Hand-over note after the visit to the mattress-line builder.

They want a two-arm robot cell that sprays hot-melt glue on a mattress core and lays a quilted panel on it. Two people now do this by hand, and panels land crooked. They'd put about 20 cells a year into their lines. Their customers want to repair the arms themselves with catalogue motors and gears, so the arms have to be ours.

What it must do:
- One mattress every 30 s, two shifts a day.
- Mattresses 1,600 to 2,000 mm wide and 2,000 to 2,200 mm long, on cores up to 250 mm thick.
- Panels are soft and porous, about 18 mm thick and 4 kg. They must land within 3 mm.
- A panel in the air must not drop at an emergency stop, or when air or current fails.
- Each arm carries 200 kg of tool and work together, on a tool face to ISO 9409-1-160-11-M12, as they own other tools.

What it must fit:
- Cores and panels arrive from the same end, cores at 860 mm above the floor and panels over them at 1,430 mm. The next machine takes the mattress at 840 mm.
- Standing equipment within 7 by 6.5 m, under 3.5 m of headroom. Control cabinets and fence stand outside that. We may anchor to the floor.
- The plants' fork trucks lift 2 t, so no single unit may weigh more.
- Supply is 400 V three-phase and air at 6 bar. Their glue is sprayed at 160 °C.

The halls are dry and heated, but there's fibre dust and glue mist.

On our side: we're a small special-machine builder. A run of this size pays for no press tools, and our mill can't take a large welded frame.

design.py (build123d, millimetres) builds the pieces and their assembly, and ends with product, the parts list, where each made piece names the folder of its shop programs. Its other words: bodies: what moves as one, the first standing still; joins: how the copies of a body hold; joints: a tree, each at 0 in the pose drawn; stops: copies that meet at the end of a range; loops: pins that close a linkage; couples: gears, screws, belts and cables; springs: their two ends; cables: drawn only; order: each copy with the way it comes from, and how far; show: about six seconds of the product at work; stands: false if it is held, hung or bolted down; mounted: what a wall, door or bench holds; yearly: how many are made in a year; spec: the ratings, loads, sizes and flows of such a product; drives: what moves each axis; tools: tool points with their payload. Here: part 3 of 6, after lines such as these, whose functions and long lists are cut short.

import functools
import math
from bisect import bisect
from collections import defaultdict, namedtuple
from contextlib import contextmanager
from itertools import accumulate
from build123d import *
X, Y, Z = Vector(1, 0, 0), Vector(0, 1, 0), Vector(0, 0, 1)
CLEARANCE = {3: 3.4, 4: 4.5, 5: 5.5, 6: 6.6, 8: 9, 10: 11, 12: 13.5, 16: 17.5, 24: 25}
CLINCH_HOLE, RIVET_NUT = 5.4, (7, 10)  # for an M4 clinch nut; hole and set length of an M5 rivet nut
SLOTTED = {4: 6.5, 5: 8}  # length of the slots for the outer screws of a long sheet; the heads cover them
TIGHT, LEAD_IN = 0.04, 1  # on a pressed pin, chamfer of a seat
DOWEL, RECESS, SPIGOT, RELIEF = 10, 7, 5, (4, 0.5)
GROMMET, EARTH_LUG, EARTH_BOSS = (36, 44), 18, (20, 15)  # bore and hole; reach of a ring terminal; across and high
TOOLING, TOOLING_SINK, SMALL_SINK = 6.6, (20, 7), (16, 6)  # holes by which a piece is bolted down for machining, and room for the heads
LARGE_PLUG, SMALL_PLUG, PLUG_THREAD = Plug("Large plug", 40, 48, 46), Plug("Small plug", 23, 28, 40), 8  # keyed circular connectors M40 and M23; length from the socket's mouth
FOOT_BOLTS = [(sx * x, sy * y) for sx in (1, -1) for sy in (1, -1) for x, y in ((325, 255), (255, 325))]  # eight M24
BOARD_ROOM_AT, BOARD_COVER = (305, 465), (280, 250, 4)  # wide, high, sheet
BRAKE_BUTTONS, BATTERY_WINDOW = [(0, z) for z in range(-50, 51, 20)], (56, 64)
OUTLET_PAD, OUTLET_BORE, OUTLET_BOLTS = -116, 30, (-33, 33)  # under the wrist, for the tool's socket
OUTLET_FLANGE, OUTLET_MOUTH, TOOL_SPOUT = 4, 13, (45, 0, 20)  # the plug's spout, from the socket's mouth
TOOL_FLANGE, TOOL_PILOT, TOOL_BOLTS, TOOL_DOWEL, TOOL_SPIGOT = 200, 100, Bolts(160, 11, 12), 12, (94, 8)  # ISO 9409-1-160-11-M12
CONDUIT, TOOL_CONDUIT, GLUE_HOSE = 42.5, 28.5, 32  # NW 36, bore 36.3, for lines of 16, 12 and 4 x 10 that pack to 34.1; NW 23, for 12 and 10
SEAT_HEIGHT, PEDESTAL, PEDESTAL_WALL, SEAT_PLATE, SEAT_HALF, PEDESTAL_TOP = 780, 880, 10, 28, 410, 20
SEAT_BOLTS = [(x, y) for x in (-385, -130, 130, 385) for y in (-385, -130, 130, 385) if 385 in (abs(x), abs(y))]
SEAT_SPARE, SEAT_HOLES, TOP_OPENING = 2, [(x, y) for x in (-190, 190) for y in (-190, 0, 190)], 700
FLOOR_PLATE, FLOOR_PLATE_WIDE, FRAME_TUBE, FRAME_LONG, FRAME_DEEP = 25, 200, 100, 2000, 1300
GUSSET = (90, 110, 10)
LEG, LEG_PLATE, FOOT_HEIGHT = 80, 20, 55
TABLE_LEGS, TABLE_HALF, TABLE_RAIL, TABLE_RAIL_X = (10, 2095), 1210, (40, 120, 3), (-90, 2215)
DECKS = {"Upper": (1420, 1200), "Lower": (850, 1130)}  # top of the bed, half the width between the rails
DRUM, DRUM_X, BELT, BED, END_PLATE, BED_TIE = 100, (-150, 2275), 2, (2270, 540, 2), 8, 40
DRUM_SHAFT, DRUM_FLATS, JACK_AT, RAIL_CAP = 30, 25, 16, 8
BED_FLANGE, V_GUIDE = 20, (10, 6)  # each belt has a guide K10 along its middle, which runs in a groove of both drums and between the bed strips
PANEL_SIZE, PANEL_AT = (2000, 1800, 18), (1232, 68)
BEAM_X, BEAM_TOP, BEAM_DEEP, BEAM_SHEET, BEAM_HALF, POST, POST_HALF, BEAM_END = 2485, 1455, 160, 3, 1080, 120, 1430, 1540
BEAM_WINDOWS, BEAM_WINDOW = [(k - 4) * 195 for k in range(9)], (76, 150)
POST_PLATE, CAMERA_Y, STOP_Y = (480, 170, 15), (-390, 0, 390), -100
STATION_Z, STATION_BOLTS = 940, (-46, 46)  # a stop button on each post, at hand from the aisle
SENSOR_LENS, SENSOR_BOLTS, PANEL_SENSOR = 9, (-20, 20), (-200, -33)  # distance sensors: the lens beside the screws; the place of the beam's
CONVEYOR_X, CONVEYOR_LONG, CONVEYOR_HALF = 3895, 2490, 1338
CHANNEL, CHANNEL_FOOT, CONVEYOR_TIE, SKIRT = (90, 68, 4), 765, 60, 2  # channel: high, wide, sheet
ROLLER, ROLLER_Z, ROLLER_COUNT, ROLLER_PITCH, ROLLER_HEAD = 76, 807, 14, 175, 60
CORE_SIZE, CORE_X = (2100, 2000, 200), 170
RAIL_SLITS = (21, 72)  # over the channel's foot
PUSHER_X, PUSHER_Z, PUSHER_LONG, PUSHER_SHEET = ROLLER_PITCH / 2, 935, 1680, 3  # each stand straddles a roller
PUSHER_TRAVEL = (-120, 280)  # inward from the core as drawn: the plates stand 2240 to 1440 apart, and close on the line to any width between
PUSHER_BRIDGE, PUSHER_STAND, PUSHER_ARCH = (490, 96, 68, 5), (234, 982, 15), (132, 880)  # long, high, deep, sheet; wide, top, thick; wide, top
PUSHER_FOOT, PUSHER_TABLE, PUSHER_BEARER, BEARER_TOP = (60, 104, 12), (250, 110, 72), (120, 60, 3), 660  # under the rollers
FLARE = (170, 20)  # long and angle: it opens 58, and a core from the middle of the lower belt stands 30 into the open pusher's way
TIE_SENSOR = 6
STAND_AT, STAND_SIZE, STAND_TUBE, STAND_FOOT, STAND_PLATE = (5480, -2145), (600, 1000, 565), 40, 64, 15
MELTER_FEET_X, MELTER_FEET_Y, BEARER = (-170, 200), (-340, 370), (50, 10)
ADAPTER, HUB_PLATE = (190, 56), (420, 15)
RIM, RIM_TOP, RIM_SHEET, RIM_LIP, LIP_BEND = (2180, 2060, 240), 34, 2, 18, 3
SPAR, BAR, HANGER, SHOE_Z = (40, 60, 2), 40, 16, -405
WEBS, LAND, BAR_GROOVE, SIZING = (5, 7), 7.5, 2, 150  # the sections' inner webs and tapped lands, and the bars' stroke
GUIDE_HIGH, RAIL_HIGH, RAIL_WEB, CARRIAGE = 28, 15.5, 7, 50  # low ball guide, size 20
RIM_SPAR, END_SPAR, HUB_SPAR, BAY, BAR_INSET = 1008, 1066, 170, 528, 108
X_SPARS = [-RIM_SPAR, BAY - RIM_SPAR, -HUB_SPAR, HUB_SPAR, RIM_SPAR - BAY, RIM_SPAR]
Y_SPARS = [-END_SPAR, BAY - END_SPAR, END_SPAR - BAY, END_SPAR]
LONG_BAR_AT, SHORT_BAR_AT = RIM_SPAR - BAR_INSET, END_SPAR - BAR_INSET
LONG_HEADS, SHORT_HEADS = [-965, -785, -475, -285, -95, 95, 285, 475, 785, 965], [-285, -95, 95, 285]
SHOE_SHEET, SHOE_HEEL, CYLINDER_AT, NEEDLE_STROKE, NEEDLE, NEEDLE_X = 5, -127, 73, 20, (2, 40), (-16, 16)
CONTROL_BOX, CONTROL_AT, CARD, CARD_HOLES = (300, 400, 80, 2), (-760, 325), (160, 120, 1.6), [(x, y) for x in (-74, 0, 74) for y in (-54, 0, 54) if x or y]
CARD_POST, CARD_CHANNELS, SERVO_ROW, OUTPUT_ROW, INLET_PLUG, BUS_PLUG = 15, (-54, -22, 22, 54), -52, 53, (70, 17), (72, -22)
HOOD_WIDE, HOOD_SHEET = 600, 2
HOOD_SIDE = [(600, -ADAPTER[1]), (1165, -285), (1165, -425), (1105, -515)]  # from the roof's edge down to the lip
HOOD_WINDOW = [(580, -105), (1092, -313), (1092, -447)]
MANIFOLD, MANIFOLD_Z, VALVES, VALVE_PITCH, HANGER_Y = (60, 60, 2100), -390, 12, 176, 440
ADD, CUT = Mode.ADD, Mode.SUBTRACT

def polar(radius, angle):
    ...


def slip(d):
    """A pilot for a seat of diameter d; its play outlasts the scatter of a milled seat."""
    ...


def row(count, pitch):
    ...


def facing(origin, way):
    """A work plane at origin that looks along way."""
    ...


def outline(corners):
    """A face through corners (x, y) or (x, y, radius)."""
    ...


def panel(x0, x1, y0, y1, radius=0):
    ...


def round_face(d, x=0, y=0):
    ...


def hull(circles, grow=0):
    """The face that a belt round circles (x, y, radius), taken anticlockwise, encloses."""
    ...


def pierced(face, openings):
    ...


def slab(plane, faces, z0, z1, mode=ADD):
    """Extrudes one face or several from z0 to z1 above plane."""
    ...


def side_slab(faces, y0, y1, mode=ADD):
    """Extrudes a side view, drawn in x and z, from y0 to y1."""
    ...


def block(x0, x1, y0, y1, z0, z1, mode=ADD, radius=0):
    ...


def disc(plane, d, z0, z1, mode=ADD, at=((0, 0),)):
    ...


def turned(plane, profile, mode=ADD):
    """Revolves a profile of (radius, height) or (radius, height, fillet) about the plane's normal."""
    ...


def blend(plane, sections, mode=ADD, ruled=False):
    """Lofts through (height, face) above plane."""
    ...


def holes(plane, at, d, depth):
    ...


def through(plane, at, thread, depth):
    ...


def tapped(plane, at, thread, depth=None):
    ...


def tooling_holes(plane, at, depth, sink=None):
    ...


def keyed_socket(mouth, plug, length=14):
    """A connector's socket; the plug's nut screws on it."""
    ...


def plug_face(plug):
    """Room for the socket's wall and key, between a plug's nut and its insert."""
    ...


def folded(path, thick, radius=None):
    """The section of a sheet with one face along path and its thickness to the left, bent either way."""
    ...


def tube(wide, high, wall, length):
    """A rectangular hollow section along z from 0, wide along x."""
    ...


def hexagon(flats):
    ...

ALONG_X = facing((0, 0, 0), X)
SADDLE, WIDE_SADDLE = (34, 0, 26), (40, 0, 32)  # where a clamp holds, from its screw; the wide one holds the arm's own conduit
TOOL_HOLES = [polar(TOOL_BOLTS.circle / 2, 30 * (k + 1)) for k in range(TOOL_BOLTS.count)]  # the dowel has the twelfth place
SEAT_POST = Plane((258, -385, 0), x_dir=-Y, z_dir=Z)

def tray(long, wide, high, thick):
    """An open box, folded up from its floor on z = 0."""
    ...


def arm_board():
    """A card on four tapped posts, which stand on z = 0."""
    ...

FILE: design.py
def make_measuring_board():
    with BuildPart() as board:
        arm_board()
        slab(Plane.XY, [panel(x - 7, x + 7, y - 7, y + 7) for x in (-24, 0, 24) for y in (10, 32)], 13.6, 16.5)  # one resolver converter for each axis
        block(-18, 18, -26, 26, 1, 12, radius=8)  # the battery that keeps the turn counts, behind its lid
    return board.part


def make_brake_board():
    with BuildPart() as board:
        arm_board()
        disc(Plane.XY, 14, -BOARD_COVER[2] - 2, 12, at=BRAKE_BUTTONS)  # one sealed release button for each brake, through the cover
    return board.part


def make_conduit_clamp(d, saddle=SADDLE):
    """Its saddle lies along y, beside its screw."""
    with BuildPart() as clamp:
        block(-14, saddle[0] + 10, -16, 16, 0, 6, radius=3)
        side_slab(round_face(2 * saddle[2] - 4, *saddle[::2]), -16, 16)
        side_slab(round_face(d + 1, *saddle[::2]), -16, 16, CUT)
        through(Plane.XY.offset(6), [(0, 0)], 8, 6)
    return clamp.part


def make_tool_socket():
    """All of a tool's lines part here, under the wrist"""
    with BuildPart() as socket:
        block(-22, 22, -42, 42, 0, OUTLET_FLANGE, radius=8)
        disc(Plane.XY, OUTLET_BORE - 2, -20, 0)
        keyed_socket(Plane.XY.offset(OUTLET_MOUTH), LARGE_PLUG, OUTLET_MOUTH - OUTLET_FLANGE)
        through(Plane.XY.offset(OUTLET_FLANGE), [(0, y) for y in OUTLET_BOLTS], 5, OUTLET_FLANGE)
    return socket.part


def make_tool_plug():
    """Grips the tool's conduit; its spout points along x"""
    spout, across = facing(TOOL_SPOUT, X), TOOL_CONDUIT + 4
    with BuildPart() as plug:
        disc(Plane.XY, LARGE_PLUG.nut, -PLUG_THREAD, 3)
        disc(Plane.XY, LARGE_PLUG.thread, 3, TOOL_SPOUT[2] + across / 2 + 0.5)
        disc(spout, across, -TOOL_SPOUT[0], 0)
        holes(spout, [(0, 0)], TOOL_CONDUIT + 0.5, 24)
        plug_face(LARGE_PLUG)
    return plug.part


COUPLING_CORE, COUPLING_SOCKETS = (30, 64), [facing((SADDLE[0] + 42, y, SADDLE[2]), X) for y in (16, -16)]  # across and long


def make_hose_coupling():
    """Each hose screws on, and turns in it. Its body holds a cartridge heater and a Pt100, and touches only its jacket"""
    along, (across, long) = facing(SADDLE, Y), COUPLING_CORE
    with BuildPart() as coupling:
        disc(along, across, -long / 2, long / 2)
        slab(along, hexagon(24), -44, 44)
        disc(along, 8, -44, 44, CUT)
    return coupling.part


def make_coupling_jacket():
    """It insulates the coupling and has a conduit clamp's foot. One hose's lead feeds its heater, and the next hose's plugs in beside it"""
    along, (across, long) = facing(SADDLE, Y), COUPLING_CORE
    with BuildPart() as jacket:
        block(-14, SADDLE[0] + 10, -16, 16, 0, 6, radius=3)
        disc(along, 50, -long / 2 - 4, long / 2 + 4)
        block(SADDLE[0], SADDLE[0] + 28, -31, 31, SADDLE[2] - 15, SADDLE[2] + 15)
        for mouth in COUPLING_SOCKETS:
            keyed_socket(mouth, SMALL_PLUG)
        disc(along, across, -long / 2, long / 2, CUT)
        slab(along, hexagon(24), -44, 44, CUT)
        through(Plane.XY.offset(6), [(0, 0)], 8, 6)
    return jacket.part


# ======================================================================== Pedestal and floor frame
FRAME_TOP = FLOOR_PLATE + FRAME_TUBE
INNER_TUBE, OUTER_TUBE = (PEDESTAL - FRAME_TUBE) / 2, (FRAME_DEEP - FRAME_TUBE) / 2


def sawn_tube(wide, high, wall, length):
    with BuildPart() as piece:
        tube(wide, high, wall, length)
    return piece.part


def floor_plate(length):
    with BuildPart() as plate:
        block(-length / 2, length / 2, -FLOOR_PLATE_WIDE / 2, FLOOR_PLATE_WIDE / 2, 0, FLOOR_PLATE, radius=12)
        holes(Plane.XY.offset(FLOOR_PLATE), [(x, 56) for x in row(3, length / 2 - 150)], 22, FLOOR_PLATE)  # for floor anchors
    return plate.part


def make_end_floor_plate():
    return floor_plate(FRAME_DEEP + 160)


def make_long_floor_plate():
    return floor_plate(FRAME_LONG - 330)


def make_frame_end_tube():
    return sawn_tube(FRAME_TUBE, FRAME_TUBE, 4, FRAME_DEEP)


def make_frame_long_tube():
    return sawn_tube(FRAME_TUBE, FRAME_TUBE, 4, FRAME_LONG - 2 * FRAME_TUBE)


def make_frame_spacer():
    return sawn_tube(FRAME_TUBE, FRAME_TUBE, 4, OUTER_TUBE - INNER_TUBE - FRAME_TUBE)


def make_pedestal_wall():
    """Each of the four walls laps the edge of the next."""
    with BuildPart() as wall:
        block(-PEDESTAL / 2 + 8, PEDESTAL / 2 - 8 - PEDESTAL_WALL, 0, SEAT_HEIGHT - SEAT_PLATE - PEDESTAL_TOP - FRAME_TOP, -PEDESTAL_WALL, 0)
    return wall.part


def make_pedestal_top():
    """Welded on the walls; the seat plate is shimmed flat on it."""
    half, opening = PEDESTAL / 2 - 10, TOP_OPENING / 2
    with BuildPart() as top:
        block(-half, half, -half, half, -PEDESTAL_TOP, 0, radius=6)
        block(-opening, opening, -opening, opening, -PEDESTAL_TOP, 0, CUT, 30)
        tapped(Plane.XY, SEAT_BOLTS, 16, PEDESTAL_TOP)
    return top.part


def make_frame_cap():
    with BuildPart() as cap:
        block(2 - FRAME_TUBE / 2, FRAME_TUBE / 2 - 2, 2 - FRAME_TUBE / 2, FRAME_TUBE / 2 - 2, 0, 3, radius=6)
    return cap.part


def make_earth_boss():
    with BuildPart() as boss:
        disc(Plane.XY, EARTH_BOSS[0], 0, EARTH_BOSS[1])
        tapped(Plane.XY.offset(EARTH_BOSS[1]), [(0, 0)], 6, EARTH_BOSS[1])
    return boss.part


def make_seat_plate():
    """Faced by itself, and screwed on the welded pedestal."""
    with BuildPart() as plate:
        block(-SEAT_HALF, SEAT_HALF, -SEAT_HALF, SEAT_HALF, -SEAT_PLATE, 0, radius=6)
        tooling_holes(Plane.XY, SEAT_HOLES, SEAT_PLATE, TOOLING_SINK)
        through(Plane.XY, SEAT_BOLTS, 16, SEAT_PLATE)
        tapped(Plane.XY, FOOT_BOLTS, 24, SEAT_PLATE)
        tapped(SEAT_POST, [(0, 0)], 8, SEAT_PLATE)
    return plate.part


def make_gusset():
    long, high, thick = GUSSET
    with BuildPart() as gusset:
        slab(Plane.XY, outline([(0, 0), (long, 0), (long, 14), (14, high), (0, high)]), -thick / 2, thick / 2)
    return gusset.part


# ======================================================================== Table
TABLE_LEG_FOOT = FOOT_HEIGHT + LEG_PLATE


def make_levelling_foot(thread, pad):
    with BuildPart() as foot:
        turned(Plane.XY, [(0, 0), (pad / 2, 0), (pad / 2, 8), (thread, 24), (thread / 2, 26), (thread / 2, FOOT_HEIGHT + 45), (0, FOOT_HEIGHT + 45)])
        slab(Plane.XY, hexagon(1.5 * thread), 24, 34)
    return foot.part


def foot_plate(size, thick, thread):
    with BuildPart() as plate:
        block(-size / 2, size / 2, -size / 2, size / 2, 0, thick, radius=6)
        tapped(Plane.XY.offset(thick), [(0, 0)], thread, thick)
    return plate.part


def make_leg_plate():
    return foot_plate(LEG, LEG_PLATE, 16)


def make_table_leg():
    with BuildPart() as leg:
        tube(LEG, LEG, 3, DECKS["Upper"][0] - TABLE_RAIL[1] - LEG_PLATE - TABLE_LEG_FOOT)
        for z in (170, 1130):  # for a brace or a cable, on the inner face
            inner = facing((0, LEG / 2, z), Y)
            holes(inner, [(0, 0)], 25, 3)
            holes(inner, [(x, y) for x in (-22, 22) for y in (-45, 45)], 9, 3)
    return leg.part


def make_table_rail():
    return sawn_tube(*TABLE_RAIL, TABLE_RAIL_X[1] - TABLE_RAIL_X[0])


def make_rail_cap():
    """Closes a rail; the take-up screw bears on it."""
    wide, high, _ = TABLE_RAIL
    with BuildPart() as cap:
        block(1 - wide / 2, wide / 2 - 1, 1 - high / 2, high / 2 - 1, 0, RAIL_CAP, radius=5)
    return cap.part


def make_end_plate():
    """A fork for the flats of a drum's shaft, which lies at the origin; the drum slides out of it."""
    slot = DRUM_FLATS / 2 + 0.3
    with BuildPart() as plate:
        slab(Plane.XY, outline([(-56, -52, 36), (112, -52, 4), (112, 52, 4), (-56, 52, 36), (-56, slot, 2), (32, slot, 3), (32, -slot, 3), (-56, -slot, 2)]), 0, END_PLATE)
    return plate.part


def make_bed_strip():
    """Four of these, under each belt, are what it slides on; their flanges keep its guide off the ties"""
    long, wide, thick = BED
    with BuildPart() as strip:
        slab(Plane.YZ, folded([(wide / 2, -BED_FLANGE), (wide / 2, 0), (-wide / 2, 0), (-wide / 2, -BED_FLANGE)], thick, 3), -long / 2, long / 2)
    return strip.part


def make_upper_tie():
    return sawn_tube(BED_TIE, BED_TIE, 2, 2 * DECKS["Upper"][1])


def make_lower_tie():
    return sawn_tube(BED_TIE, BED_TIE, 2, 2 * DECKS["Lower"][1])


def roller_shaft(half, d, thread, flats=0):
    disc(Plane.XY, d, -half - flats, half + flats)
    for side in (1, -1):
        end = facing((0, 0, side * half), Z * side)
        disc(end, d + 12, -100, -80.1)
        tapped(end.offset(flats), [(0, 0)], thread, 2 * thread)
        if flats:
            slab(end, [panel(-d, d, y, y + d) for y in (DRUM_FLATS / 2, -DRUM_FLATS / 2 - d)], 0, flats, CUT)


def roller_shell(half, shaft_half, d, shaft_d):
    disc(Plane.XY, d, -half, half)
    disc(Plane.XY, d - 5, 80 - shaft_half, shaft_half - 80, CUT)
    disc(Plane.XY, shaft_d + 0.06, -half, half, CUT)


def jack_threads(deck):
    """The face from which a drum's shaft is tapped across for its take-up screws, and their places."""
    return facing((DRUM_SHAFT / 2, 0, 0), X), [(0, z) for z in both([DECKS[deck][1] + JACK_AT])]


def make_drum_shaft(deck):
    with BuildPart() as shaft:
        roller_shaft(DECKS[deck][1] + TABLE_RAIL[0], DRUM_SHAFT, 12, END_PLATE - 1)
        tapped(*jack_threads(deck), 10, DRUM_SHAFT)
    return shaft.part


def make_drum(deck):
    with BuildPart() as drum:
        roller_shell(DECKS[deck][1] - 2, DECKS[deck][1] + TABLE_RAIL[0], DRUM, DRUM_SHAFT)
        groove, floor = V_GUIDE[0] / 2 + 1, DRUM / 2 - V_GUIDE[1] - 1
        turned(Plane.XY, [(floor - 3, -12), (DRUM / 2 - 1, -12), (DRUM / 2 - 1, 12), (floor - 3, 12)])
        turned(Plane.XY, [(floor, 2 - groove), (DRUM / 2, -groove), (DRUM / 2, groove), (floor, groove - 2)], CUT)
    return drum.part


def make_belt(deck):
    wheels, half = [(x, 0, DRUM / 2) for x in DRUM_X], DECKS[deck][1] - 6
    with BuildPart() as belt:
        side_slab(hull(wheels, BELT), -half, half)
        side_slab(hull(wheels), -half, half, CUT)
        wide, high = V_GUIDE
        for step, inset in ((0.5, 1), (1, 2)):  # the guide's flanks are drawn in two steps
            side_slab(pierced(hull(wheels, 1), [hull(wheels, -step * high)]), inset - wide / 2, wide / 2 - inset)
    return belt.part


def make_quilted_panel():
    long, wide, thick = PANEL_SIZE
    with BuildPart() as quilt:
        block(-long / 2, long / 2, -wide / 2, wide / 2, 0, thick, radius=20)
        with Locations([(x, y, thick) for i, x in enumerate(row(11, 170)) for j, y in enumerate(row(11, 150)) if (i + j) % 2 == 0]):
            Cone(12, 42, 7, align=(Align.CENTER, Align.CENTER, Align.MAX), mode=CUT)  # tufts
    return quilt.part


# ======================================================================== Camera beam
BEAM_HEAD = [(BEAM_HALF, BEAM_TOP), (BEAM_END, BEAM_TOP), (BEAM_END, 1210), (POST_HALF + POST / 2, 1030)]
CAMERA_BOLTS, CAMERA_Z = [(-25, 0), (25, 0)], -85
BEAM_LIP, STOP_Z = 22, -45
STOP_PLACE = facing((-POST / 2 - BEAM_SHEET, STOP_Y, STOP_Z), -X)
PANEL_SENSOR_PLACE = Plane((-POST / 2 - BEAM_SHEET, *PANEL_SENSOR), x_dir=Z, z_dir=-X)
STATION_PLACE = Plane((POST / 2, 0, STATION_Z - POST_PLATE[2]), x_dir=Z, z_dir=X)


def make_post():
    with BuildPart() as post:
        tube(POST, POST, 4, BEAM_TOP - 90 - POST_PLATE[2])
        holes(STATION_PLACE, [(z, 0) for z in STATION_BOLTS], RIVET_NUT[0], 4)
        holes(facing((-POST / 2, 0, 260), -X), [(0, 0)], 25, 4)  # for a cable
    return post.part


def make_post_plate():
    long, wide, thick = POST_PLATE
    with BuildPart() as plate:
        block(-long / 2, long / 2, -wide / 2, wide / 2, 0, thick, radius=10)
        holes(Plane.XY.offset(thick), [(x, y) for x in (-200, 200) for y in (-50, 50)], 18, thick)
    return plate.part


def make_beam():
    half, (wide, long) = POST / 2 + BEAM_SHEET, BEAM_WINDOW
    with BuildPart() as beam:
        side_slab(folded([(half, -BEAM_DEEP), (half, 0), (-half, 0), (-half, -BEAM_LIP)], BEAM_SHEET), -BEAM_HALF, BEAM_HALF)
        slab(Plane.XY, [panel(-wide / 2, wide / 2, y - long / 2, y + long / 2, 22) for y in BEAM_WINDOWS], -BEAM_SHEET, 0, CUT)
        through(facing((half, 0, CAMERA_Z), X), [(y + u, v) for y in CAMERA_Y for u, v in CAMERA_BOLTS], 5, BEAM_SHEET)
    return beam.part

def make_beam_side():
    """Butt-welded under the beam's lip, as the channel is too deep for one fold."""
    with BuildPart() as side:
        slab(STOP_PLACE, panel(-BEAM_HALF - STOP_Y, BEAM_HALF - STOP_Y, BEAM_LIP + STOP_Z, BEAM_DEEP + STOP_Z), -BEAM_SHEET, 0)
        holes(STOP_PLACE, [(0, 0)], 22.5, BEAM_SHEET)
        holes(PANEL_SENSOR_PLACE, [(0, y) for y in SENSOR_BOLTS], RIVET_NUT[0], BEAM_SHEET)
    return side.part


def make_beam_cheek():
    (inner, top), (outer, _), knee, foot = BEAM_HEAD
    with BuildPart() as cheek:
        slab(Plane.XY, outline([(inner, top), (inner, 1210), (POST_HALF - POST / 2, foot[1]), foot, (*knee, 43), (outer, top, 43)]), -BEAM_SHEET / 2, BEAM_SHEET / 2)
        holes(Plane((POST_HALF, foot[1] + 110, BEAM_SHEET / 2)), [(x, y) for x in (-30, 30) for y in row(4, 45)], 8, BEAM_SHEET)  # for plug welds to the post
    return cheek.part


def make_beam_cap():
    (inner, top), corner, knee, (post, low) = BEAM_HEAD
    with BuildPart() as cap:
        slab(Plane.XY, folded([(post + (knee[0] - post) * 0.1, low + (knee[1] - low) * 0.1), knee, corner, (inner, top)], BEAM_SHEET, 40), -POST / 2, POST / 2)
    return cap.part


def make_camera():
    """Fixed by its side, x = 0; it looks up."""
    with BuildPart() as camera:
        block(-90, 0, -36, 36, -35, 25, radius=5)
        disc(Plane((-POST / 2, 0, 0)), 46, 25, 70)
        tapped(ALONG_X, CAMERA_BOLTS, 5, 10)
    return camera.part


def make_stop_button():
    with BuildPart() as button:
        turned(Plane.XY, [(0, -48), (11, -48), (11, 0), (15, 0), (15, 10), (10, 10), (10, 18), (20, 18), (20, 30, 6), (0, 32)])
    return button.part


def make_stop_station():
    with BuildPart() as station:
        block(-54, 54, -15, 15, 0, 5, radius=4)
        block(-36, 36, -36, 36, 0, 58, radius=6)
        turned(Plane.XY, [(0, 58), (10, 58), (10, 74), (20, 74), (20, 86, 6), (0, 88)])
        through(Plane.XY.offset(5), [(x, 0) for x in STATION_BOLTS], 5, 5)
    return station.part


def make_work_sensor():
    """It looks along z."""
    with BuildPart() as sensor:
        block(-10, 18, -28, 28, 0, 5, radius=3)
        block(-10, 18, -13, 13, 0, 36, radius=3)
        disc(Plane.XY, 12, 36, 38, at=[(SENSOR_LENS, 0)])
        through(Plane.XY.offset(5), [(0, y) for y in SENSOR_BOLTS], 5, 5)
    return sensor.part


# ======================================================================== Conveyor
ROLLER_HALF = CONVEYOR_HALF - CHANNEL[1]
CONVEYOR_LEG_X, CONVEYOR_LEG_Y = (CONVEYOR_LONG - LEG) / 2, CONVEYOR_HALF - LEG / 2
SKIRT_BOLTS = [(x, z) for x in (-CONVEYOR_LONG / 2 + 14, CONVEYOR_LONG / 2 - 14) for z in (520, 735)] + [(x, 95) for x in (-600, 0, 600)]
RAIL_COVER_BOLTS, PUSHER_BOLTS = row(4, 760), [(x, z) for x in (-45, 45) for z in (-28, 28)]
JUNCTION, JUNCTION_BOLTS = facing((0, CONVEYOR_HALF - CONVEYOR_TIE, SKIRT_BOLTS[-1][1]), -Y), [(-170, 0), (170, 0)]
DUMP_VALVE_AT, DUMP_VALVE_BOLTS, TIE_LEVELS = 430, (-50, 50), (95, 330, 700)
BELT_LANES = (ROLLER_HALF - 26, ROLLER_HALF - 46)


def slots(places, long, wide, angle):
    dx, dy = polar((long - wide) / 2, angle)
    return [hull([(x - dx, y - dy, wide / 2), (x + dx, y + dy, wide / 2)]) for x, y in places]


def screw_row(places, level, thread):
    """The openings for a long row of screws along x: the inner holes place the sheet, and the outer two are slots."""
    return [round_face(CLEARANCE[thread], x, level) for x in places[1:-1]] + slots([(places[0], level), (places[-1], level)], SLOTTED[thread], CLEARANCE[thread], 0)


def make_conveyor_leg():
    with BuildPart() as leg:
        tube(LEG, LEG, 3, CHANNEL_FOOT - TABLE_LEG_FOOT)
        for side in (1, -1):
            holes(facing((0, side * LEG / 2, 0), Y * side), [(LEG / 2 - 14, -side * (z - TABLE_LEG_FOOT)) for z in (520, 735)], RIVET_NUT[0], 3)
    return leg.part


def make_conveyor_tie():
    length = 2 * CONVEYOR_LEG_Y - LEG
    with BuildPart() as tie:
        tube(CONVEYOR_TIE, CONVEYOR_TIE, 3, length)
        holes(facing((TIE_SENSOR, -CONVEYOR_TIE / 2, length / 2), -Y), [(0, z) for z in SENSOR_BOLTS], RIVET_NUT[0], 3)
    return tie.part


def make_end_panel():
    """Closes the conveyor toward the table."""
    half = CONVEYOR_LEG_Y - LEG / 2
    with BuildPart() as sheet:
        block(-half, half, TIE_LEVELS[0], TIE_LEVELS[-1] + 20, 0, SKIRT)
    return sheet.part


PUSHER_AT = CORE_SIZE[1] / 2 + PUSHER_SHEET + PUSHER_BRIDGE[2] + PUSHER_STAND[2] / 2  # the middle of a stand and of its carriage
BEARER_HALF, SILL_TOP = CONVEYOR_HALF - PUSHER_BEARER[1], TIE_LEVELS[0] + CONVEYOR_TIE / 2
AXIS_BOLTS, AXIS_FLANGE = [(x, y) for x in (-48, 48) for y in (-320, -100, 150)], 8
AXIS_ENDS = (-PUSHER_TRAVEL[1] - PUSHER_TABLE[1] / 2, PUSHER_TABLE[1] / 2 - PUSHER_TRAVEL[0])  # the faces of its end stops
AXIS_SOCKET = facing((44, AXIS_ENDS[0] - 110, 38), X)
FOOT_X, FOOT_SCREWS = (PUSHER_STAND[0] + PUSHER_ARCH[0]) / 4, [(0, -38), (0, 38)]


def make_conveyor_post():
    """Stands between sill and channel, and carries the pushers' bearer"""
    with BuildPart() as post:
        tube(*PUSHER_BEARER, CHANNEL_FOOT - SILL_TOP)
        holes(facing((PUSHER_BEARER[0] / 2, 0, 60), X), [(0, 0)], 8, PUSHER_BEARER[2])  # vent for welding
    return post.part


def make_pusher_bearer():
    """Crosses the conveyor under the rollers, with its top toward +y"""
    _, high, wall = PUSHER_BEARER
    with BuildPart() as bearer:
        tube(*PUSHER_BEARER, 2 * BEARER_HALF)
        holes(facing((0, high / 2, BEARER_HALF), Y), [(x, y) for x, at in AXIS_BOLTS for y in both([PUSHER_AT + at])], RIVET_NUT[0], wall)
    return bearer.part


def make_dump_valve():
    """All the cell's air comes through it; without current it shuts the supply and vents what lies behind it"""
    with BuildPart() as valve:
        block(-60, 60, -22, 22, 0, 6, radius=4)
        block(-36, 36, -25, 40, 6, 70, radius=4)
        slab(Plane.XY, [panel(x - 14, x + 14, -16, 16, 3) for x in (-17, 17)], 70, 112)  # its two coils
        disc(facing((0, -25, 38), -Y), 30, 0, 36)  # silencer
        through(Plane.XY.offset(6), [(x, 0) for x in DUMP_VALVE_BOLTS], 5, 6)
    return valve.part


def make_junction_box():
    """Terminals of the fixed equipment, with the connector to the cabinet and the arms' air outlets."""
    with BuildPart() as box:
        block(-190, 190, -25, 25, 0, 6, radius=4)
        block(-150, 150, -25, 175, 6, 126, radius=8)
        block(-146, 146, -21, 171, 10, 122, CUT, 5)
        through(Plane.XY.offset(6), JUNCTION_BOLTS, 5, 6)
    return box.part


def make_conveyor_sill():
    length = 2 * CONVEYOR_LEG_X - LEG
    with BuildPart() as sill:
        tube(CONVEYOR_TIE, CONVEYOR_TIE, 3, length)
        holes(facing((0, CONVEYOR_TIE / 2, length / 2), Y), [(0, x) for x, z in SKIRT_BOLTS if z < 100], RIVET_NUT[0], 3)
        holes(facing((0, -CONVEYOR_TIE / 2, length / 2), -Y), [(0, x) for x, _ in JUNCTION_BOLTS] + [(0, x) for x in both([DUMP_VALVE_AT + b for b in DUMP_VALVE_BOLTS])], RIVET_NUT[0], 3)
    return sill.part


def make_roller_channel():
    """Its web lies on y = 0, its flanges point to +y."""
    high, wide, thick = CHANNEL
    with BuildPart() as channel:
        slab(Plane.YZ, folded([(wide, high), (0, high), (0, 0), (wide, 0)], thick), -CONVEYOR_LONG / 2, CONVEYOR_LONG / 2)
        through(facing((0, thick, ROLLER_Z - CHANNEL_FOOT), Y), [(x, 0) for x in row(ROLLER_COUNT, ROLLER_PITCH)], 10, thick)
        tapped(Plane.XY.offset(high), [(x, wide - 12) for x in RAIL_COVER_BOLTS], 4, thick)
    return channel.part


def make_rail_cover():
    high, wide, _ = CHANNEL
    with BuildPart() as cover:
        slab(Plane.YZ, folded([(wide + SKIRT + 2.5, 8), (wide + SKIRT + 2.5, high + SKIRT), (wide - 24, high + SKIRT)], SKIRT), -CONVEYOR_LONG / 2, CONVEYOR_LONG / 2)
        slab(Plane.XY, screw_row(RAIL_COVER_BOLTS, wide - 12, 4), high, high + SKIRT, CUT)
        side_slab(slots([(x, z) for x in row(4, 615) for z in RAIL_SLITS], 600, 4, 0), wide, wide + SKIRT + 2.5, CUT)
    return cover.part


def make_skirt():
    half, vents = CONVEYOR_LONG / 2, []
    with BuildPart() as skirt:
        for side in (1, -1):
            vents += slots([(side * (half - 70 - 58 * k), z) for k in range(14) for z in (570, 610, 650, 690)], 50, 15, 90 - side * 45)
            vents += [hull([(x, 130, 6), (x, 140 + 330 * 0.76**k, 6)]) for k in range(11) for x in [side * (half - 30 - 32 * k)]]
        slab(Plane.XY, pierced(panel(-half, half, 60, CHANNEL_FOOT + 4), vents + [round_face(CLEARANCE[5], *p) for p in SKIRT_BOLTS]), 0, SKIRT)
    return skirt.part


def make_roller_shaft():
    with BuildPart() as shaft:
        roller_shaft(ROLLER_HALF, 20, 10)
    return shaft.part


def make_roller():
    with BuildPart() as roller:
        roller_shell(ROLLER_HALF - 8, ROLLER_HALF, ROLLER, 20)
        for lane in BELT_LANES:
            turned(Plane.XY, [(ROLLER_HEAD / 2, lane - 7), (ROLLER, lane - 7), (ROLLER, lane + 7), (ROLLER_HEAD / 2, lane + 7)], CUT)
    return roller.part


def make_roller_belt():
    wheels = [(0, 0, ROLLER_HEAD / 2), (ROLLER_PITCH, 0, ROLLER_HEAD / 2)]
    with BuildPart() as belt:
        side_slab(hull(wheels, 3), -5, 5)
        side_slab(hull(wheels), -5, 5, CUT)
    return belt.part


def axis_section(play=0):
    half = [(38 + play, AXIS_FLANGE), (38 + play, 26), (33 + 1.5 * play, 31), (38 + play, 36), (38 + play, 50 + play)]
    return outline([(-x, z) for x, z in half[::-1]] + half)


def make_pusher_axis():
    """It stands on z = 0 and runs along y, with its motor toward the conveyor's middle. The carriage is drawn at the origin"""
    inner, outer = AXIS_ENDS
    with BuildPart() as axis:
        block(-56, 56, inner - 16, outer + 16, 0, AXIS_FLANGE, radius=4)
        side_slab(axis_section(), inner, outer)
        for y in (inner - 16, outer):
            block(-38, 38, y, y + 16, AXIS_FLANGE, 68)
        side_slab(panel(-30, 30, AXIS_FLANGE, 68, 6), inner - 146, inner - 16)  # the servo
        keyed_socket(AXIS_SOCKET, SMALL_PLUG)
        through(Plane.XY.offset(AXIS_FLANGE), AXIS_BOLTS, 5, AXIS_FLANGE)
    return axis.part


TABLE_SCREWS = [(x, y) for x in (-FOOT_X, FOOT_X) for _, y in FOOT_SCREWS]


def make_pusher_carriage():
    wide, long, high = PUSHER_TABLE
    with BuildPart() as carriage:
        block(-wide / 2, wide / 2, -long / 2, long / 2, high - 16, high, radius=5)
        block(-50, 50, -long / 2, long / 2, 18, high - 16)
        side_slab(axis_section(0.04), -long / 2, long / 2, CUT)
        tapped(Plane.XY.offset(high), TABLE_SCREWS, 8, 16)
    return carriage.part


def make_pusher_foot():
    """One under each leg of a stand; it passes between the rollers"""
    wide, long, thick = PUSHER_FOOT
    with BuildPart() as foot:
        block(-wide / 2, wide / 2, -long / 2, long / 2, 0, thick, radius=6)
        through(Plane.XY.offset(thick), FOOT_SCREWS, 8, thick)
    return foot.part


def make_pusher_stand():
    """Drawn about the middle of its screws."""
    (wide, top, thick), (gap, arch) = PUSHER_STAND, PUSHER_ARCH
    low, arch, top = (z - PUSHER_Z for z in (BEARER_TOP + PUSHER_TABLE[2] + PUSHER_FOOT[2], arch, top))
    with BuildPart() as stand:
        slab(Plane.XY, outline([(-wide / 2, low), (-gap / 2, low), (-gap / 2, arch, 6), (gap / 2, arch, 6), (gap / 2, low), (wide / 2, low), (wide / 2, top, 6), (-wide / 2, top, 6)]), -thick / 2, thick / 2)
        through(Plane.XY.offset(thick / 2), PUSHER_BOLTS, 6, thick)
    return stand.part


def make_pusher_plate():
    """Its face lies on z = 0, toward the core; its ends are bent back, to lead a core in."""
    along, back = polar(*FLARE)
    half, end = PUSHER_LONG / 2 - along, PUSHER_LONG / 2
    with BuildPart() as plate:
        slab(Plane.YZ, folded([(70, -25), (70, 0), (-70, 0), (-70, -25)], PUSHER_SHEET, 4), 10 - half, half - 10)
        side_slab(folded([(end, -back), (half, 0), (-half, 0), (-end, -back)], PUSHER_SHEET, 4), -63, 63)
    return plate.part


def make_pusher_bridge():
    """A channel, welded by its toes behind the plate's middle; its web lies on z = 0, against the stand."""
    long, high, deep, thick = PUSHER_BRIDGE
    with BuildPart() as bridge:
        slab(Plane.YZ, folded([(-high / 2, deep), (-high / 2, 0), (high / 2, 0), (high / 2, deep)], thick), -long / 2, long / 2)
        tapped(Plane.XY.offset(thick), PUSHER_BOLTS, 6, thick)
    return bridge.part


def make_mattress_core():
    long, wide, thick = CORE_SIZE
    with BuildPart() as core:
        block(-long / 2, long / 2, -wide / 2, wide / 2, 0, thick, radius=15)
    return core.part


# ======================================================================== Glue stand and melter
STAND_LEG_X, STAND_LEG_Y = (STAND_SIZE[0] - STAND_TUBE) / 2 - 4, (STAND_SIZE[1] - STAND_TUBE) / 2 - 4
STAND_LOW = STAND_FOOT + STAND_PLATE
PUMP_HEADS, MELTER_FEET = [(-150, 370), (150, 370)], [(x, y) for x in MELTER_FEET_X for y in MELTER_FEET_Y]


def make_stand_leg():
    return sawn_tube(STAND_TUBE, STAND_TUBE, 2, STAND_SIZE[2] - 2 - STAND_LOW)


def make_stand_plate():
    return foot_plate(STAND_TUBE, STAND_PLATE, 12)


def make_stand_long_rail():
    return sawn_tube(STAND_TUBE, STAND_TUBE, 2, 2 * STAND_LEG_Y - STAND_TUBE)


def make_stand_short_rail():
    return sawn_tube(STAND_TUBE, STAND_TUBE, 2, 2 * STAND_LEG_X - STAND_TUBE)


def stand_panel(half):
    with BuildPart() as sheet:
        block(STAND_TUBE / 2 - half, half - STAND_TUBE / 2, STAND_LOW + STAND_TUBE, STAND_SIZE[2] - 2 - STAND_TUBE, -2, 0)
    return sheet.part


def make_stand_long_panel():
    return stand_panel(STAND_LEG_Y)


def make_stand_short_panel():
    return stand_panel(STAND_LEG_X)


def make_stand_top():
    with BuildPart() as top:
        tray(*STAND_SIZE[:2], 45, 2)
        through(Plane.XY.offset(2), [(x, -y) for x, y in MELTER_FEET], 8, 2)
    return top.part


def make_stand_bearer():
    """Lies between the upper rails, under two of the melter's feet."""
    (wide, thick), half = BEARER, STAND_LEG_X - STAND_TUBE / 2
    with BuildPart() as bearer:
        block(-half, half, -wide / 2, wide / 2, -thick, 0)
        through(Plane.XY, [(x, 0) for x in MELTER_FEET_X], 8, thick)
    return bearer.part


def make_melter_tank():
    with BuildPart() as tank:
        disc(Plane.XY, 40, 0, 20, at=MELTER_FEET)
        block(-200, 230, -380, -100, 14, 20)
        block(-270, 280, -135, 420, 20, 280, radius=12)
        block(-276, 286, -140, 270, 280, 298, radius=16)  # lid
        block(-304, -270, 10, 130, 284, 294, radius=8)  # its handle
        disc(facing((-270, 0, 0), -X), 10, 0, 2, at=[(y, -z) for y in (-110, 395) for z in (50, 150, 250)])  # screws of the side panel
        tapped(facing((0, 0, 0), -Z), [(x, -y) for x, y in MELTER_FEET], 8, 18)
        block(-230, 240, -95, 230, 60, 280, CUT, 20)  # the heated tank
    return tank.part


def make_melter_cabinet():
    with BuildPart() as cabinet:
        slab(Plane.YZ, outline([(-405, 20), (-141, 20), (-141, 300, 10), (-290, 330, 15), (-405, 255, 15)]), -165, 255)
        slab(Plane.YZ, outline([(-399, 26), (-147, 26), (-147, 292), (-288, 320), (-399, 250)]), -159, 249, CUT)
        holes(Plane((-165, -270, 130), x_dir=Y, z_dir=-X), [(y, z) for y in row(4, 45) for z in row(4, 45)], 10, 6)  # vents
        slope = Plane((45, -347.5, 292.5), x_dir=X, z_dir=(0, -75, 115))
        slab(slope, panel(-110, 110, -45, 45, 8), -2, 3)  # display
        slab(slope, panel(-100, 100, -36, 36, 4), 2, 3, CUT)
    return cabinet.part


def make_pump_head():
    with BuildPart() as head:
        blend(Plane.XY, [(0, panel(-85, 85, -48, 48, 10)), (170, panel(-85, 85, -48, 48, 10)), (215, panel(-72, 72, -40, 40, 10))], ruled=True)
        disc(Plane.XY, 30, 215, 258, at=[(-45, 10)])
        holes(facing((10, -48, 175), -Y), [(0, 0)], 40, 14)
    return head.part


# ======================================================================== Gripper
SPAR_LEVEL = -ADAPTER[1]  # the x spars stand on it, the y spars hang under it
X_SPAR_LONG, Y_SPAR_LONG = RIM[0] - 4 * RIM_SHEET - 4, RIM[1] - 2 * RIM_SHEET - 8
DOWEL_ANGLE, DOWEL_SLOT = 105, 13  # the line of the adapter's two dowels; the length of the slot for the second
HUB_BOLTS, TOOL_DOWELS = [(x, y) for x in X_SPARS[2:4] for y in X_SPARS[2:4]], [polar(TOOL_BOLTS.circle / 2, DOWEL_ANGLE + a) for a in (0, 180)]
GUARD_BOLTS, GUIDE_BOLTS, CARRIAGE_BOLTS = (-995, -400, 0, 400, 995), range(-210, 31, 60), (-16, 16)
RAIL_START, DRIVE_SPAR_LONG = GUIDE_BOLTS[0] - 15, BAY + 32
SHORT_GUIDES, LONG_GUIDES = X_SPARS[2:4], Y_SPARS[1:3]
ISLANDS = [(760, 325), (760, -325), (-760, -325)]
DUCT_X, DUCT_LONG, DUCT_Y = (-280, 280), 880, 589
SHOE_TAB = Plane((0, SHOE_HEEL + CYLINDER_AT / math.sqrt(2), CYLINDER_AT / math.sqrt(2)), x_dir=X, z_dir=(0, -1, 1))
HOLDER, NOSE, ROD_THREAD_AT = (-38, -28), 17, -22  # along the cylinder's axis, from the tab; ISO 6432: BF 17, WF 22, AM 16
HUB_POST = Plane((150, 120 - SADDLE[0], SPAR_LEVEL), x_dir=Y, z_dir=Z)  # for the holder of the tool's conduit


def make_adapter():
    """Its spigot, dowel hole and bolt circle are after ISO 9409-1-160-11-M12; the spigot is a ring round the flange's own screws."""
    (outside, high), spigot, (bore, long) = ADAPTER, slip(TOOL_PILOT) / 2, TOOL_SPIGOT
    with BuildPart() as adapter:
        turned(Plane.XY, [(35, -high), (outside / 2 - 1, -high), (outside / 2, 1 - high), (outside / 2, -1), (outside / 2 - 1, 0), (spigot, 0), (spigot, long - 1), (spigot - 1, long), (bore / 2, long), (bore / 2, 1), (35, 1)])
        through(Plane.XY, TOOL_HOLES, TOOL_BOLTS.d, high)
        holes(Plane.XY, [(TOOL_BOLTS.circle / 2, 0)], TOOL_DOWEL, 14)
        disc(Plane.XY, DOWEL, -high, 14 - high, CUT, TOOL_DOWELS)
    return adapter.part


def make_dowel(d):
    with BuildPart() as pin:
        disc(Plane.XY, d, 0, 24)
    return pin.part


def dowel_slot():
    return slots(TOOL_DOWELS[1:], DOWEL_SLOT, DOWEL, DOWEL_ANGLE)[0]


def dowel_seats(thick):
    """A tool's plate is placed by one dowel in a reamed hole, and clocked by the other in a slot H7 that points at the first."""
    holes(Plane.XY, TOOL_DOWELS[:1], DOWEL, thick)
    slab(Plane.XY, dowel_slot(), -thick, 0, CUT)


def make_hub_plate():
    size, thick = HUB_PLATE
    with BuildPart() as plate:
        block(-size / 2, size / 2, -size / 2, size / 2, -thick, 0, radius=20)
        holes(Plane.XY, [(0, 0)], 70, thick)
        through(Plane.XY, TOOL_HOLES, TOOL_BOLTS.d, thick)
        dowel_seats(thick)
        tapped(Plane.XY, [*HUB_BOLTS, tuple(HUB_POST.origin)[:2]], 8, thick)
    return plate.part


def hollow_section(outer, side, middle):
    """An extruded section with a chamber on each side of two webs, between which its screws clamp."""
    other = [(-x, y) for x, y in side[::-1]]
    return pierced(outer, [outline([(*p, 1) for p in chamber]) for chamber in (side, other)] + [panel(-WEBS[0], WEBS[0], *middle, 1)])


def spar_section():
    wide, high, wall = SPAR
    a, b, rib = wide / 2 - wall, high / 2 - wall, wide / 2 - LAND
    side = [(WEBS[1], -b), (a, -b), (a, -5), (rib, -5), (rib, 5), (a, 5), (a, b), (WEBS[1], b)]
    return hollow_section(panel(-wide / 2, wide / 2, -high / 2, high / 2, 3), side, (LAND - high / 2, high / 2 - LAND))


def bar_section():
    """The groove in its underside keeps the hangers from turning."""
    half, groove, floor = BAR / 2, HANGER / 2 + 0.2, BAR_GROOVE - BAR / 2
    outer = outline([(-half, -half, 3), (-groove, -half), (-groove, floor), (groove, floor), (groove, -half), (half, -half, 3), (half, half, 3), (-half, half, 3)])
    return hollow_section(outer, [(WEBS[1], floor + 2), (half - 2, floor + 2), (half - 2, half - 2), (WEBS[1], half - 2)], (floor + 4, half - 4))


def spar(length, bolted=(), tapped_top=(), tapped_under=(), tapped_side=()):
    """A spar along z, with its top toward +y; its holes are placed from its middle."""
    wide, high, _ = SPAR
    with BuildPart() as piece:
        slab(Plane.XY, spar_section(), 0, length)
        along = lambda way, half: Plane(way * half + Z * (length / 2), x_dir=Z, z_dir=way)
        for way, half, places, d, depth in ((Y, high / 2, bolted, CLEARANCE[8], high), (Y, high / 2, tapped_top, 5, LAND), (-Y, high / 2, tapped_under, 5, LAND), (X, wide / 2, tapped_side, 5, LAND)):
            if places:
                holes(along(way, half), [(z, 0) for z in places], d, depth)
    return piece.part


def both(places):
    return [side * p for side in (1, -1) for p in places]


def make_hub_spar():
    return spar(X_SPAR_LONG, Y_SPARS + X_SPARS[2:4], both([DUCT_X[1], 760]), both([SHORT_BAR_AT + b for b in GUIDE_BOLTS]))


def make_middle_spar():
    return spar(X_SPAR_LONG, Y_SPARS + [0], both([DUCT_X[1], 760]))


def make_rim_spar():
    return spar(X_SPAR_LONG, Y_SPARS + [0], both([DUCT_X[1]]), tapped_side=GUARD_BOLTS)


def make_guide_spar():
    return spar(Y_SPAR_LONG, X_SPARS + [0], tapped_under=both([LONG_BAR_AT + b for b in GUIDE_BOLTS]))


def make_end_spar():
    return spar(Y_SPAR_LONG, X_SPARS + [0], tapped_side=GUARD_BOLTS)


def make_drive_spar():
    """Bridges an outer bay, so that a servo pulls its bar at the middle."""
    return spar(DRIVE_SPAR_LONG, both([BAY / 2]), tapped_under=[BAY / 2 - BAR_INSET + b for b in GUIDE_BOLTS])


def guard_face(half, columns, bolt_level):
    levels = [RIM_TOP - 36 - 42 * k for k in range(5)]
    vents = slots([(side * (half - 62 - 47 * k), z) for side in (1, -1) for k in range(columns) for z in levels], 44, 13, 48)
    side_slab(pierced(panel(-half, half, RIM_TOP - RIM[2], RIM_TOP - RIM_SHEET - LIP_BEND), vents + screw_row(GUARD_BOLTS, bolt_level, 5)), 0, RIM_SHEET)
    slab(Plane.YZ, folded([(RIM_LIP, RIM_TOP), (0, RIM_TOP), (0, RIM_TOP - 10)], RIM_SHEET, LIP_BEND), RIM_LIP - half, half - RIM_LIP)


def make_long_guard():
    """Its face lies on y = 0 and looks to -y; its ends are folded round the corners."""
    half = RIM[0] / 2
    with BuildPart() as guard:
        guard_face(half - 10, 11, SPAR_LEVEL + SPAR[1] / 2)
        slab(Plane.XY, [folded([(-half, 24), (-half, 0), (10 - half, 0)], RIM_SHEET), folded([(half - 10, 0), (half, 0), (half, 24)], RIM_SHEET)], RIM_TOP - RIM[2], RIM_TOP - RIM_SHEET - LIP_BEND)
    return guard.part


def make_short_guard():
    half = RIM[1] / 2 - 2 * RIM_SHEET - 1
    with BuildPart() as guard:
        guard_face(half, 9, SPAR_LEVEL - SPAR[1] / 2)
    return guard.part


def rail_section(play=0):
    half = [(10 + play, 0), (10 + play, -5), (7 + 1.5 * play, -8), (10 + play, -11), (10 + play, -RAIL_HIGH - play)]
    return outline([(-x, z) for x, z in half] + half[::-1])


def guide_rail():
    """Size 20; it hangs under z = 0 and runs along y. The carriage is drawn at the origin, at its outer stop."""
    side_slab(rail_section(), RAIL_START, GUIDE_BOLTS[-1] + 15)
    for y in (-SIZING - CARRIAGE / 2 - 4, CARRIAGE / 2):  # end stops
        block(-14, 14, y, y + 4, -RAIL_HIGH, 0)
    through(Plane.XY, [(0, y) for y in GUIDE_BOLTS], 5, RAIL_HIGH)
    disc(Plane.XY, 9.5, -RAIL_HIGH, -RAIL_WEB, CUT, [(0, y) for y in GUIDE_BOLTS])


def make_guide_rail():
    with BuildPart() as rail:
        guide_rail()
    return rail.part


def make_servo_slide():
    with BuildPart() as slide:
        guide_rail()
        block(-22, 22, RAIL_START - 30, RAIL_START, -44, 0, radius=4)
        side_slab(panel(-28, 28, -57, -1, 8), RAIL_START - 150, RAIL_START - 30)  # the servo
    return slide.part


def make_carriage():
    with BuildPart() as carriage:
        block(-21, 21, -CARRIAGE / 2, CARRIAGE / 2, -GUIDE_HIGH, -6, radius=2)
        side_slab(rail_section(0.04), -CARRIAGE / 2, CARRIAGE / 2, CUT)
        tapped(facing((0, 0, -GUIDE_HIGH), -Z), [(x, 0) for x in CARRIAGE_BOLTS], 5, 9)
    return carriage.part


def head_bar(heads, guides):
    length = 2 * heads[-1] + 60
    with BuildPart() as bar:
        slab(Plane.XY, bar_section(), 0, length)
        top = Plane((0, BAR / 2, length / 2), x_dir=Z, z_dir=Y)
        through(top, [(z, 0) for z in heads], 8, BAR)
        through(top, [(z + b, 0) for z in (0, *guides) for b in CARRIAGE_BOLTS], 5, BAR)
    return bar.part


def make_long_bar():
    return head_bar(LONG_HEADS, LONG_GUIDES)


def make_short_bar():
    return head_bar(SHORT_HEADS, SHORT_GUIDES)


LONG_BAR_TOP, SHORT_BAR_TOP = SPAR_LEVEL - SPAR[1] - GUIDE_HIGH, SPAR_LEVEL - GUIDE_HIGH


def hanger(bar_top):
    length = bar_top - BAR + BAR_GROOVE - SHOE_Z - SHOE_SHEET
    with BuildPart() as rod:
        block(-HANGER / 2, HANGER / 2, -HANGER / 2, HANGER / 2, 0, length)
        tapped(Plane.XY.offset(length), [(0, 0)], 8)
    return rod.part


def make_short_hanger():
    return hanger(LONG_BAR_TOP)


def make_long_hanger():
    return hanger(SHORT_BAR_TOP)


def make_shoe():
    """Presses on the sheet; its tab holds the needle cylinder at 45 degrees."""
    tip = polar(CYLINDER_AT + 20, 45)
    with BuildPart() as shoe:
        slab(Plane.YZ, folded([(SHOE_HEEL + tip[0], tip[1]), (SHOE_HEEL, 0), (-50, 0)], SHOE_SHEET, 7), -28, 28)
        slab(Plane.XY, outline([(-28, -50), (28, -50), (85, -28, 8), (85, 18, 8), (-85, 18, 8), (-85, -28, 8)]), 0, SHOE_SHEET)
        block(-22, 22, -36, -18, 0, SHOE_SHEET, CUT, 4)
        holes(SHOE_TAB, [(0, 0)], 16.5, SHOE_SHEET)
    return shoe.part


def make_needle_cylinder():
    """ISO 6432, bore 16, double-acting, with a nose of M16 x 1.5 and a rod end of M6; the rod can't turn, so the needles are squared up before the nose nut is tightened."""
    with BuildPart() as cylinder:
        turned(Plane.XY, [(0, -NOSE), (8, -NOSE), (8, 0), (11, 0), (11, 22), (9, 22), (9, 96), (11, 96), (11, 118), (0, 118)])
        disc(Plane.XY, 16, 30, 40 + NEEDLE_STROKE, CUT)
        slab(Plane.XY, hexagon(6.06), -NOSE, 30, CUT)
    return cylinder.part


def make_needle_piston():
    with BuildPart() as piston:
        disc(Plane.XY, 15.9, 30 + NEEDLE_STROKE, 40 + NEEDLE_STROKE)
        slab(Plane.XY, hexagon(6), ROD_THREAD_AT, 30 + NEEDLE_STROKE)
        disc(Plane.XY, 6, HOLDER[0], ROD_THREAD_AT)
    return piston.part


def make_needle_holder():
    with BuildPart() as holder:
        block(-22, 22, -6, 6, *HOLDER)
        tapped(Plane.XY.offset(HOLDER[1]), [(0, 0)], 6, 10)
        holes(facing((0, 0, HOLDER[0]), -Z), [(x, 0) for x in NEEDLE_X], NEEDLE[0], 8)  # blind: the needles push on their floors
    return holder.part


def make_needle():
    r, length = (NEEDLE[0] + TIGHT / 2) / 2, NEEDLE[1]
    with BuildPart() as needle:
        turned(Plane.XY, [(0, 0), (r, 0), (r, 8 - length), (0.1, -length), (0, -length)])
    return needle.part


GLANDS, GLAND_Z, ISLAND_FOOT = (-45, 0, 45), 28, 8
CONTROL_BOLTS, LID_BOLTS = [(0, y - CONTROL_AT[1]) for y in X_SPARS[3:5]], (-150, 150)


def make_control_box():
    long, wide, high, thick = CONTROL_BOX
    with BuildPart() as box:
        tray(long, wide, high, thick)
        through(Plane.XY.offset(thick), CONTROL_BOLTS, 5, thick)
        through(Plane.XY.offset(thick), CARD_HOLES, 3, thick)
        for side in (1, -1):
            holes(facing((side * long / 2, 0, high - 11), X * side), [(y, 0) for y in LID_BOLTS], CLINCH_HOLE, thick)
        holes(facing((long / 2, 0, GLAND_Z), X), [(y, 0) for y in GLANDS], 25.5, thick)
    return box.part


def make_control_lid():
    long, wide, _, thick = CONTROL_BOX
    with BuildPart() as lid:
        tray(long + 2 * thick, wide + 2 * thick + 1, 21, thick)
        for side in (1, -1):
            through(facing((side * (long / 2 + thick), 0, 15), X * side), [(y, 0) for y in LID_BOLTS], 4, thick)
    return lid.part


def make_card_post():
    with BuildPart() as post:
        slab(Plane.XY, hexagon(5.5), 0, CARD_POST)
        disc(Plane.XY, 3, 0, CARD_POST, CUT)
    return post.part


def make_gripper_board():
    long, wide, thick = CARD
    with BuildPart() as board:
        block(-long / 2, long / 2, -wide / 2, wide / 2, 0, thick)
        holes(Plane.XY.offset(thick), CARD_HOLES, 3.2, thick)
    return board.part


def make_valve_island():
    with BuildPart() as island:
        block(-40, 40, -175, 175, 0, ISLAND_FOOT, radius=5)
        block(-55, 55, -130, 130, ISLAND_FOOT, 28, radius=3)
        slab(Plane.XY, [panel(-48, 48, y - 11, y + 11, 2) for y in row(8, 28)], 28, 62)
        through(Plane.XY.offset(ISLAND_FOOT), CONTROL_BOLTS, 5, ISLAND_FOOT)
    return island.part


DUCT_BOLTS = [(0, y - DUCT_Y) for y in X_SPARS[3:]]


def make_cable_duct():
    with BuildPart() as duct:
        side_slab(outline([(-30, 0), (30, 0), (30, 24), (28, 24), (28, 2), (-28, 2), (-28, 24), (-30, 24)]), -DUCT_LONG / 2 + 8, DUCT_LONG / 2 - 8)
        through(Plane.XY.offset(2), DUCT_BOLTS, 5, 2)
    return duct.part


# ======================================================================== Spray hood
HOOD_PLATE = (200, 1000, 10)
WINDOW_BOLTS = [(y, -462) for y in row(5, 500)] + [(y, -88) for y in row(3, 500)]
HANGER_BOLTS, MANIFOLD_BOLTS, VALVE_BOLTS = (-60, 60), (-22, 22), (-22, 22)
GLUE_BORE, AIR_BORE, HEATER_BORE = (0, 4, 14), (-16, -10, 8.5), (17, -8, 10.3)  # across, up, diameter
LINES_AT, HOSE_AT, EARTH_AT = (0, 300), (0, VALVE_PITCH), -5 * VALVE_PITCH
PROBE_AT, CUT_OUT_AT = (-16, -VALVE_PITCH), (17, -VALVE_PITCH / 2)  # the bar's own sensor, beside the glue and away from the heater; its cut-out, over the heater
RISER, RISER_LEAD = (20, 310), (0, 24, 60)  # across and high: it ends 6 over the roof; where its lead leaves the jacket
SWIVEL_SOCKETS = [facing((side * 30, -44, 30), X * side) for side in (1, -1)]
ROOF_POST, SWIVEL_SPOUT = Plane((-70, LINES_AT[1] + SADDLE[0], -ADAPTER[1]), x_dir=-Y, z_dir=Z), (40, 0, 42)
PORT_SEAL = (6, 1.5, 1.15)  # bore, cord and depth of its recess: squeezed by 23%


def mirrored(points):
    """A half outline and its other half, anticlockwise."""
    return points[::-1] + [(-p[0], *p[1:]) for p in points]


def make_hood_roof():
    half = HOOD_WIDE / 2 - HOOD_SHEET
    with BuildPart() as roof:
        slab(Plane.YZ, folded(mirrored(HOOD_SIDE), HOOD_SHEET), -half, half)
        top = Plane.XY.offset(-ADAPTER[1])
        through(top, TOOL_HOLES, TOOL_BOLTS.d, HOOD_SHEET)
        through(top, TOOL_DOWELS, DOWEL, HOOD_SHEET)
        holes(top, [LINES_AT, HOSE_AT], GROMMET[1], HOOD_SHEET)
        through(ROOF_POST, [(0, 0)], 8, HOOD_SHEET)
    return roof.part


def make_hood_side():
    with BuildPart() as side:
        slab(Plane.XY, outline(mirrored([(*p, 4) for p in HOOD_SIDE])), -HOOD_SHEET / 2, HOOD_SHEET / 2)
        slab(Plane.XY, outline(mirrored([(*p, 8) for p in HOOD_WINDOW])), -HOOD_SHEET, HOOD_SHEET, CUT)
        through(Plane.XY.offset(HOOD_SHEET), WINDOW_BOLTS, 4, 2 * HOOD_SHEET)
    return side.part


def make_hood_window():
    with BuildPart() as window:
        slab(Plane.XY, outline(mirrored([(586, -76, 8), (1102, -286, 8), (1102, -474, 8)])), -2, 2)
        holes(Plane.XY.offset(2), WINDOW_BOLTS, 6.5, 4)  # wide, as the pane grows more than the hood when warm
    return window.part


def make_hood_plate():
    wide, long, thick = HOOD_PLATE
    with BuildPart() as plate:
        block(-wide / 2, wide / 2, -long / 2, long / 2, -thick, 0, radius=15)
        through(Plane.XY, TOOL_HOLES, TOOL_BOLTS.d, thick)
        dowel_seats(thick)
        holes(Plane.XY, [LINES_AT, HOSE_AT], GROMMET[1] + 6, thick)
        tapped(Plane.XY, [(x, y) for x in HANGER_BOLTS for y in both([HANGER_Y + 25])] + [tuple(ROOF_POST.origin)[:2]], 8, thick)
    return plate.part


HANGER_TOP, HANGER_FOOT = -ADAPTER[1] - HOOD_SHEET - HOOD_PLATE[2], MANIFOLD_Z + MANIFOLD[1] / 2 + 10


def make_manifold_hanger():
    with BuildPart() as bracket:
        slab(Plane.YZ, folded([(45, HANGER_TOP), (0, HANGER_TOP), (0, HANGER_FOOT + 4), (-45, HANGER_FOOT + 4)], 4, 5), -85, 85)
        through(Plane.XY.offset(HANGER_TOP), [(x, 25) for x in HANGER_BOLTS], 8, 4)
        through(Plane.XY.offset(HANGER_FOOT + 4), [(x, -25) for x in MANIFOLD_BOLTS], 6, 4)
    return bracket.part


def make_heat_break():
    with BuildPart() as pad:
        block(-34, 34, -18, 18, 0, 10, radius=3)
        through(Plane.XY.offset(10), [(x, 0) for x in MANIFOLD_BOLTS], 6, 10)
    return pad.part


def make_manifold():
    """Along z from its middle, its top toward +y; the valves hang under it."""
    wide, high, long = MANIFOLD
    top, under = Plane((0, high / 2, 0), x_dir=X, z_dir=Y), Plane((0, -high / 2, 0), x_dir=X, z_dir=-Y)
    with BuildPart() as manifold:
        block(-wide / 2, wide / 2, -high / 2, high / 2, -long / 2, long / 2, radius=2)
        for x, y, d in (GLUE_BORE, AIR_BORE, HEATER_BORE):
            disc(Plane.XY, d, -long / 2, long / 2, CUT, [(x, y)])
        for side in (1, -1):
            end = Plane((0, 0, side * long / 2), x_dir=X * side, z_dir=Z * side)
            tapped(end, [(side * GLUE_BORE[0], GLUE_BORE[1])], 16, 18)
            tapped(end, [(side * AIR_BORE[0], AIR_BORE[1])], 10, 14)
        tapped(Plane.XY.offset(long / 2), [HEATER_BORE[:2]], 12, 20)
        stations = row(VALVES, VALVE_PITCH)
        holes(under, [(GLUE_BORE[0], z) for z in stations], 4.5, high / 2 + GLUE_BORE[1])
        holes(under, [(AIR_BORE[0], z) for z in stations], 3.4, high / 2 + AIR_BORE[1])
        tapped(under, [(0, z + b) for z in stations for b in VALVE_BOLTS], 5, 14)
        tapped(top, [(x, z) for x in MANIFOLD_BOLTS for z in both([HANGER_Y - 25])], 6, 16)
        tapped(top, [(-22, EARTH_AT), CUT_OUT_AT], 6, 16)
        tapped(top, [PROBE_AT], 8, 24)
        tapped(top, [HOSE_AT], 16, 17)
        holes(top, [HOSE_AT], 9, high / 2 - GLUE_BORE[1])
    return manifold.part


def make_glue_riser():
    """A heated pipe, screwed into the manifold at z = 0; it carries the swivel, and no hot metal touches the hood"""
    across, high = RISER
    with BuildPart() as riser:
        disc(Plane.XY, 16, -12, 0)
        slab(Plane.XY, hexagon(24), 0, 12)
        disc(Plane.XY, across, 12, high)
        tapped(Plane.XY.offset(high), [(0, 0)], 16, 16)
        disc(Plane.XY, 8, -12, high, CUT)
    return riser.part


def make_riser_jacket():
    across, high = RISER
    with BuildPart() as jacket:
        disc(Plane.XY, GROMMET[0] - 0.4, 12, high)
        disc(facing(RISER_LEAD, Y), 14, -12, 0)
        disc(Plane.XY, across, 12, high, CUT)
    return jacket.part

def swivel_body(mode=ADD):
    disc(Plane.XY, 32, 10, SWIVEL_SPOUT[2] + 12, mode)
    disc(facing(SWIVEL_SPOUT, X), 22, -SWIVEL_SPOUT[0], 0, mode)


def make_hose_swivel():
    """An elbow on z = 0, with a cartridge heater and a Pt100; its head turns, so that the hose leaves it the way that it pulls"""
    with BuildPart() as swivel:
        disc(Plane.XY, 16, -12, 0)
        slab(Plane.XY, hexagon(24), 0, 10)
        swivel_body()
        disc(Plane.XY, 8, -12, SWIVEL_SPOUT[2] + 6, CUT)
        disc(facing(SWIVEL_SPOUT, X), 7, -SWIVEL_SPOUT[0], 0, CUT)
    return swivel.part
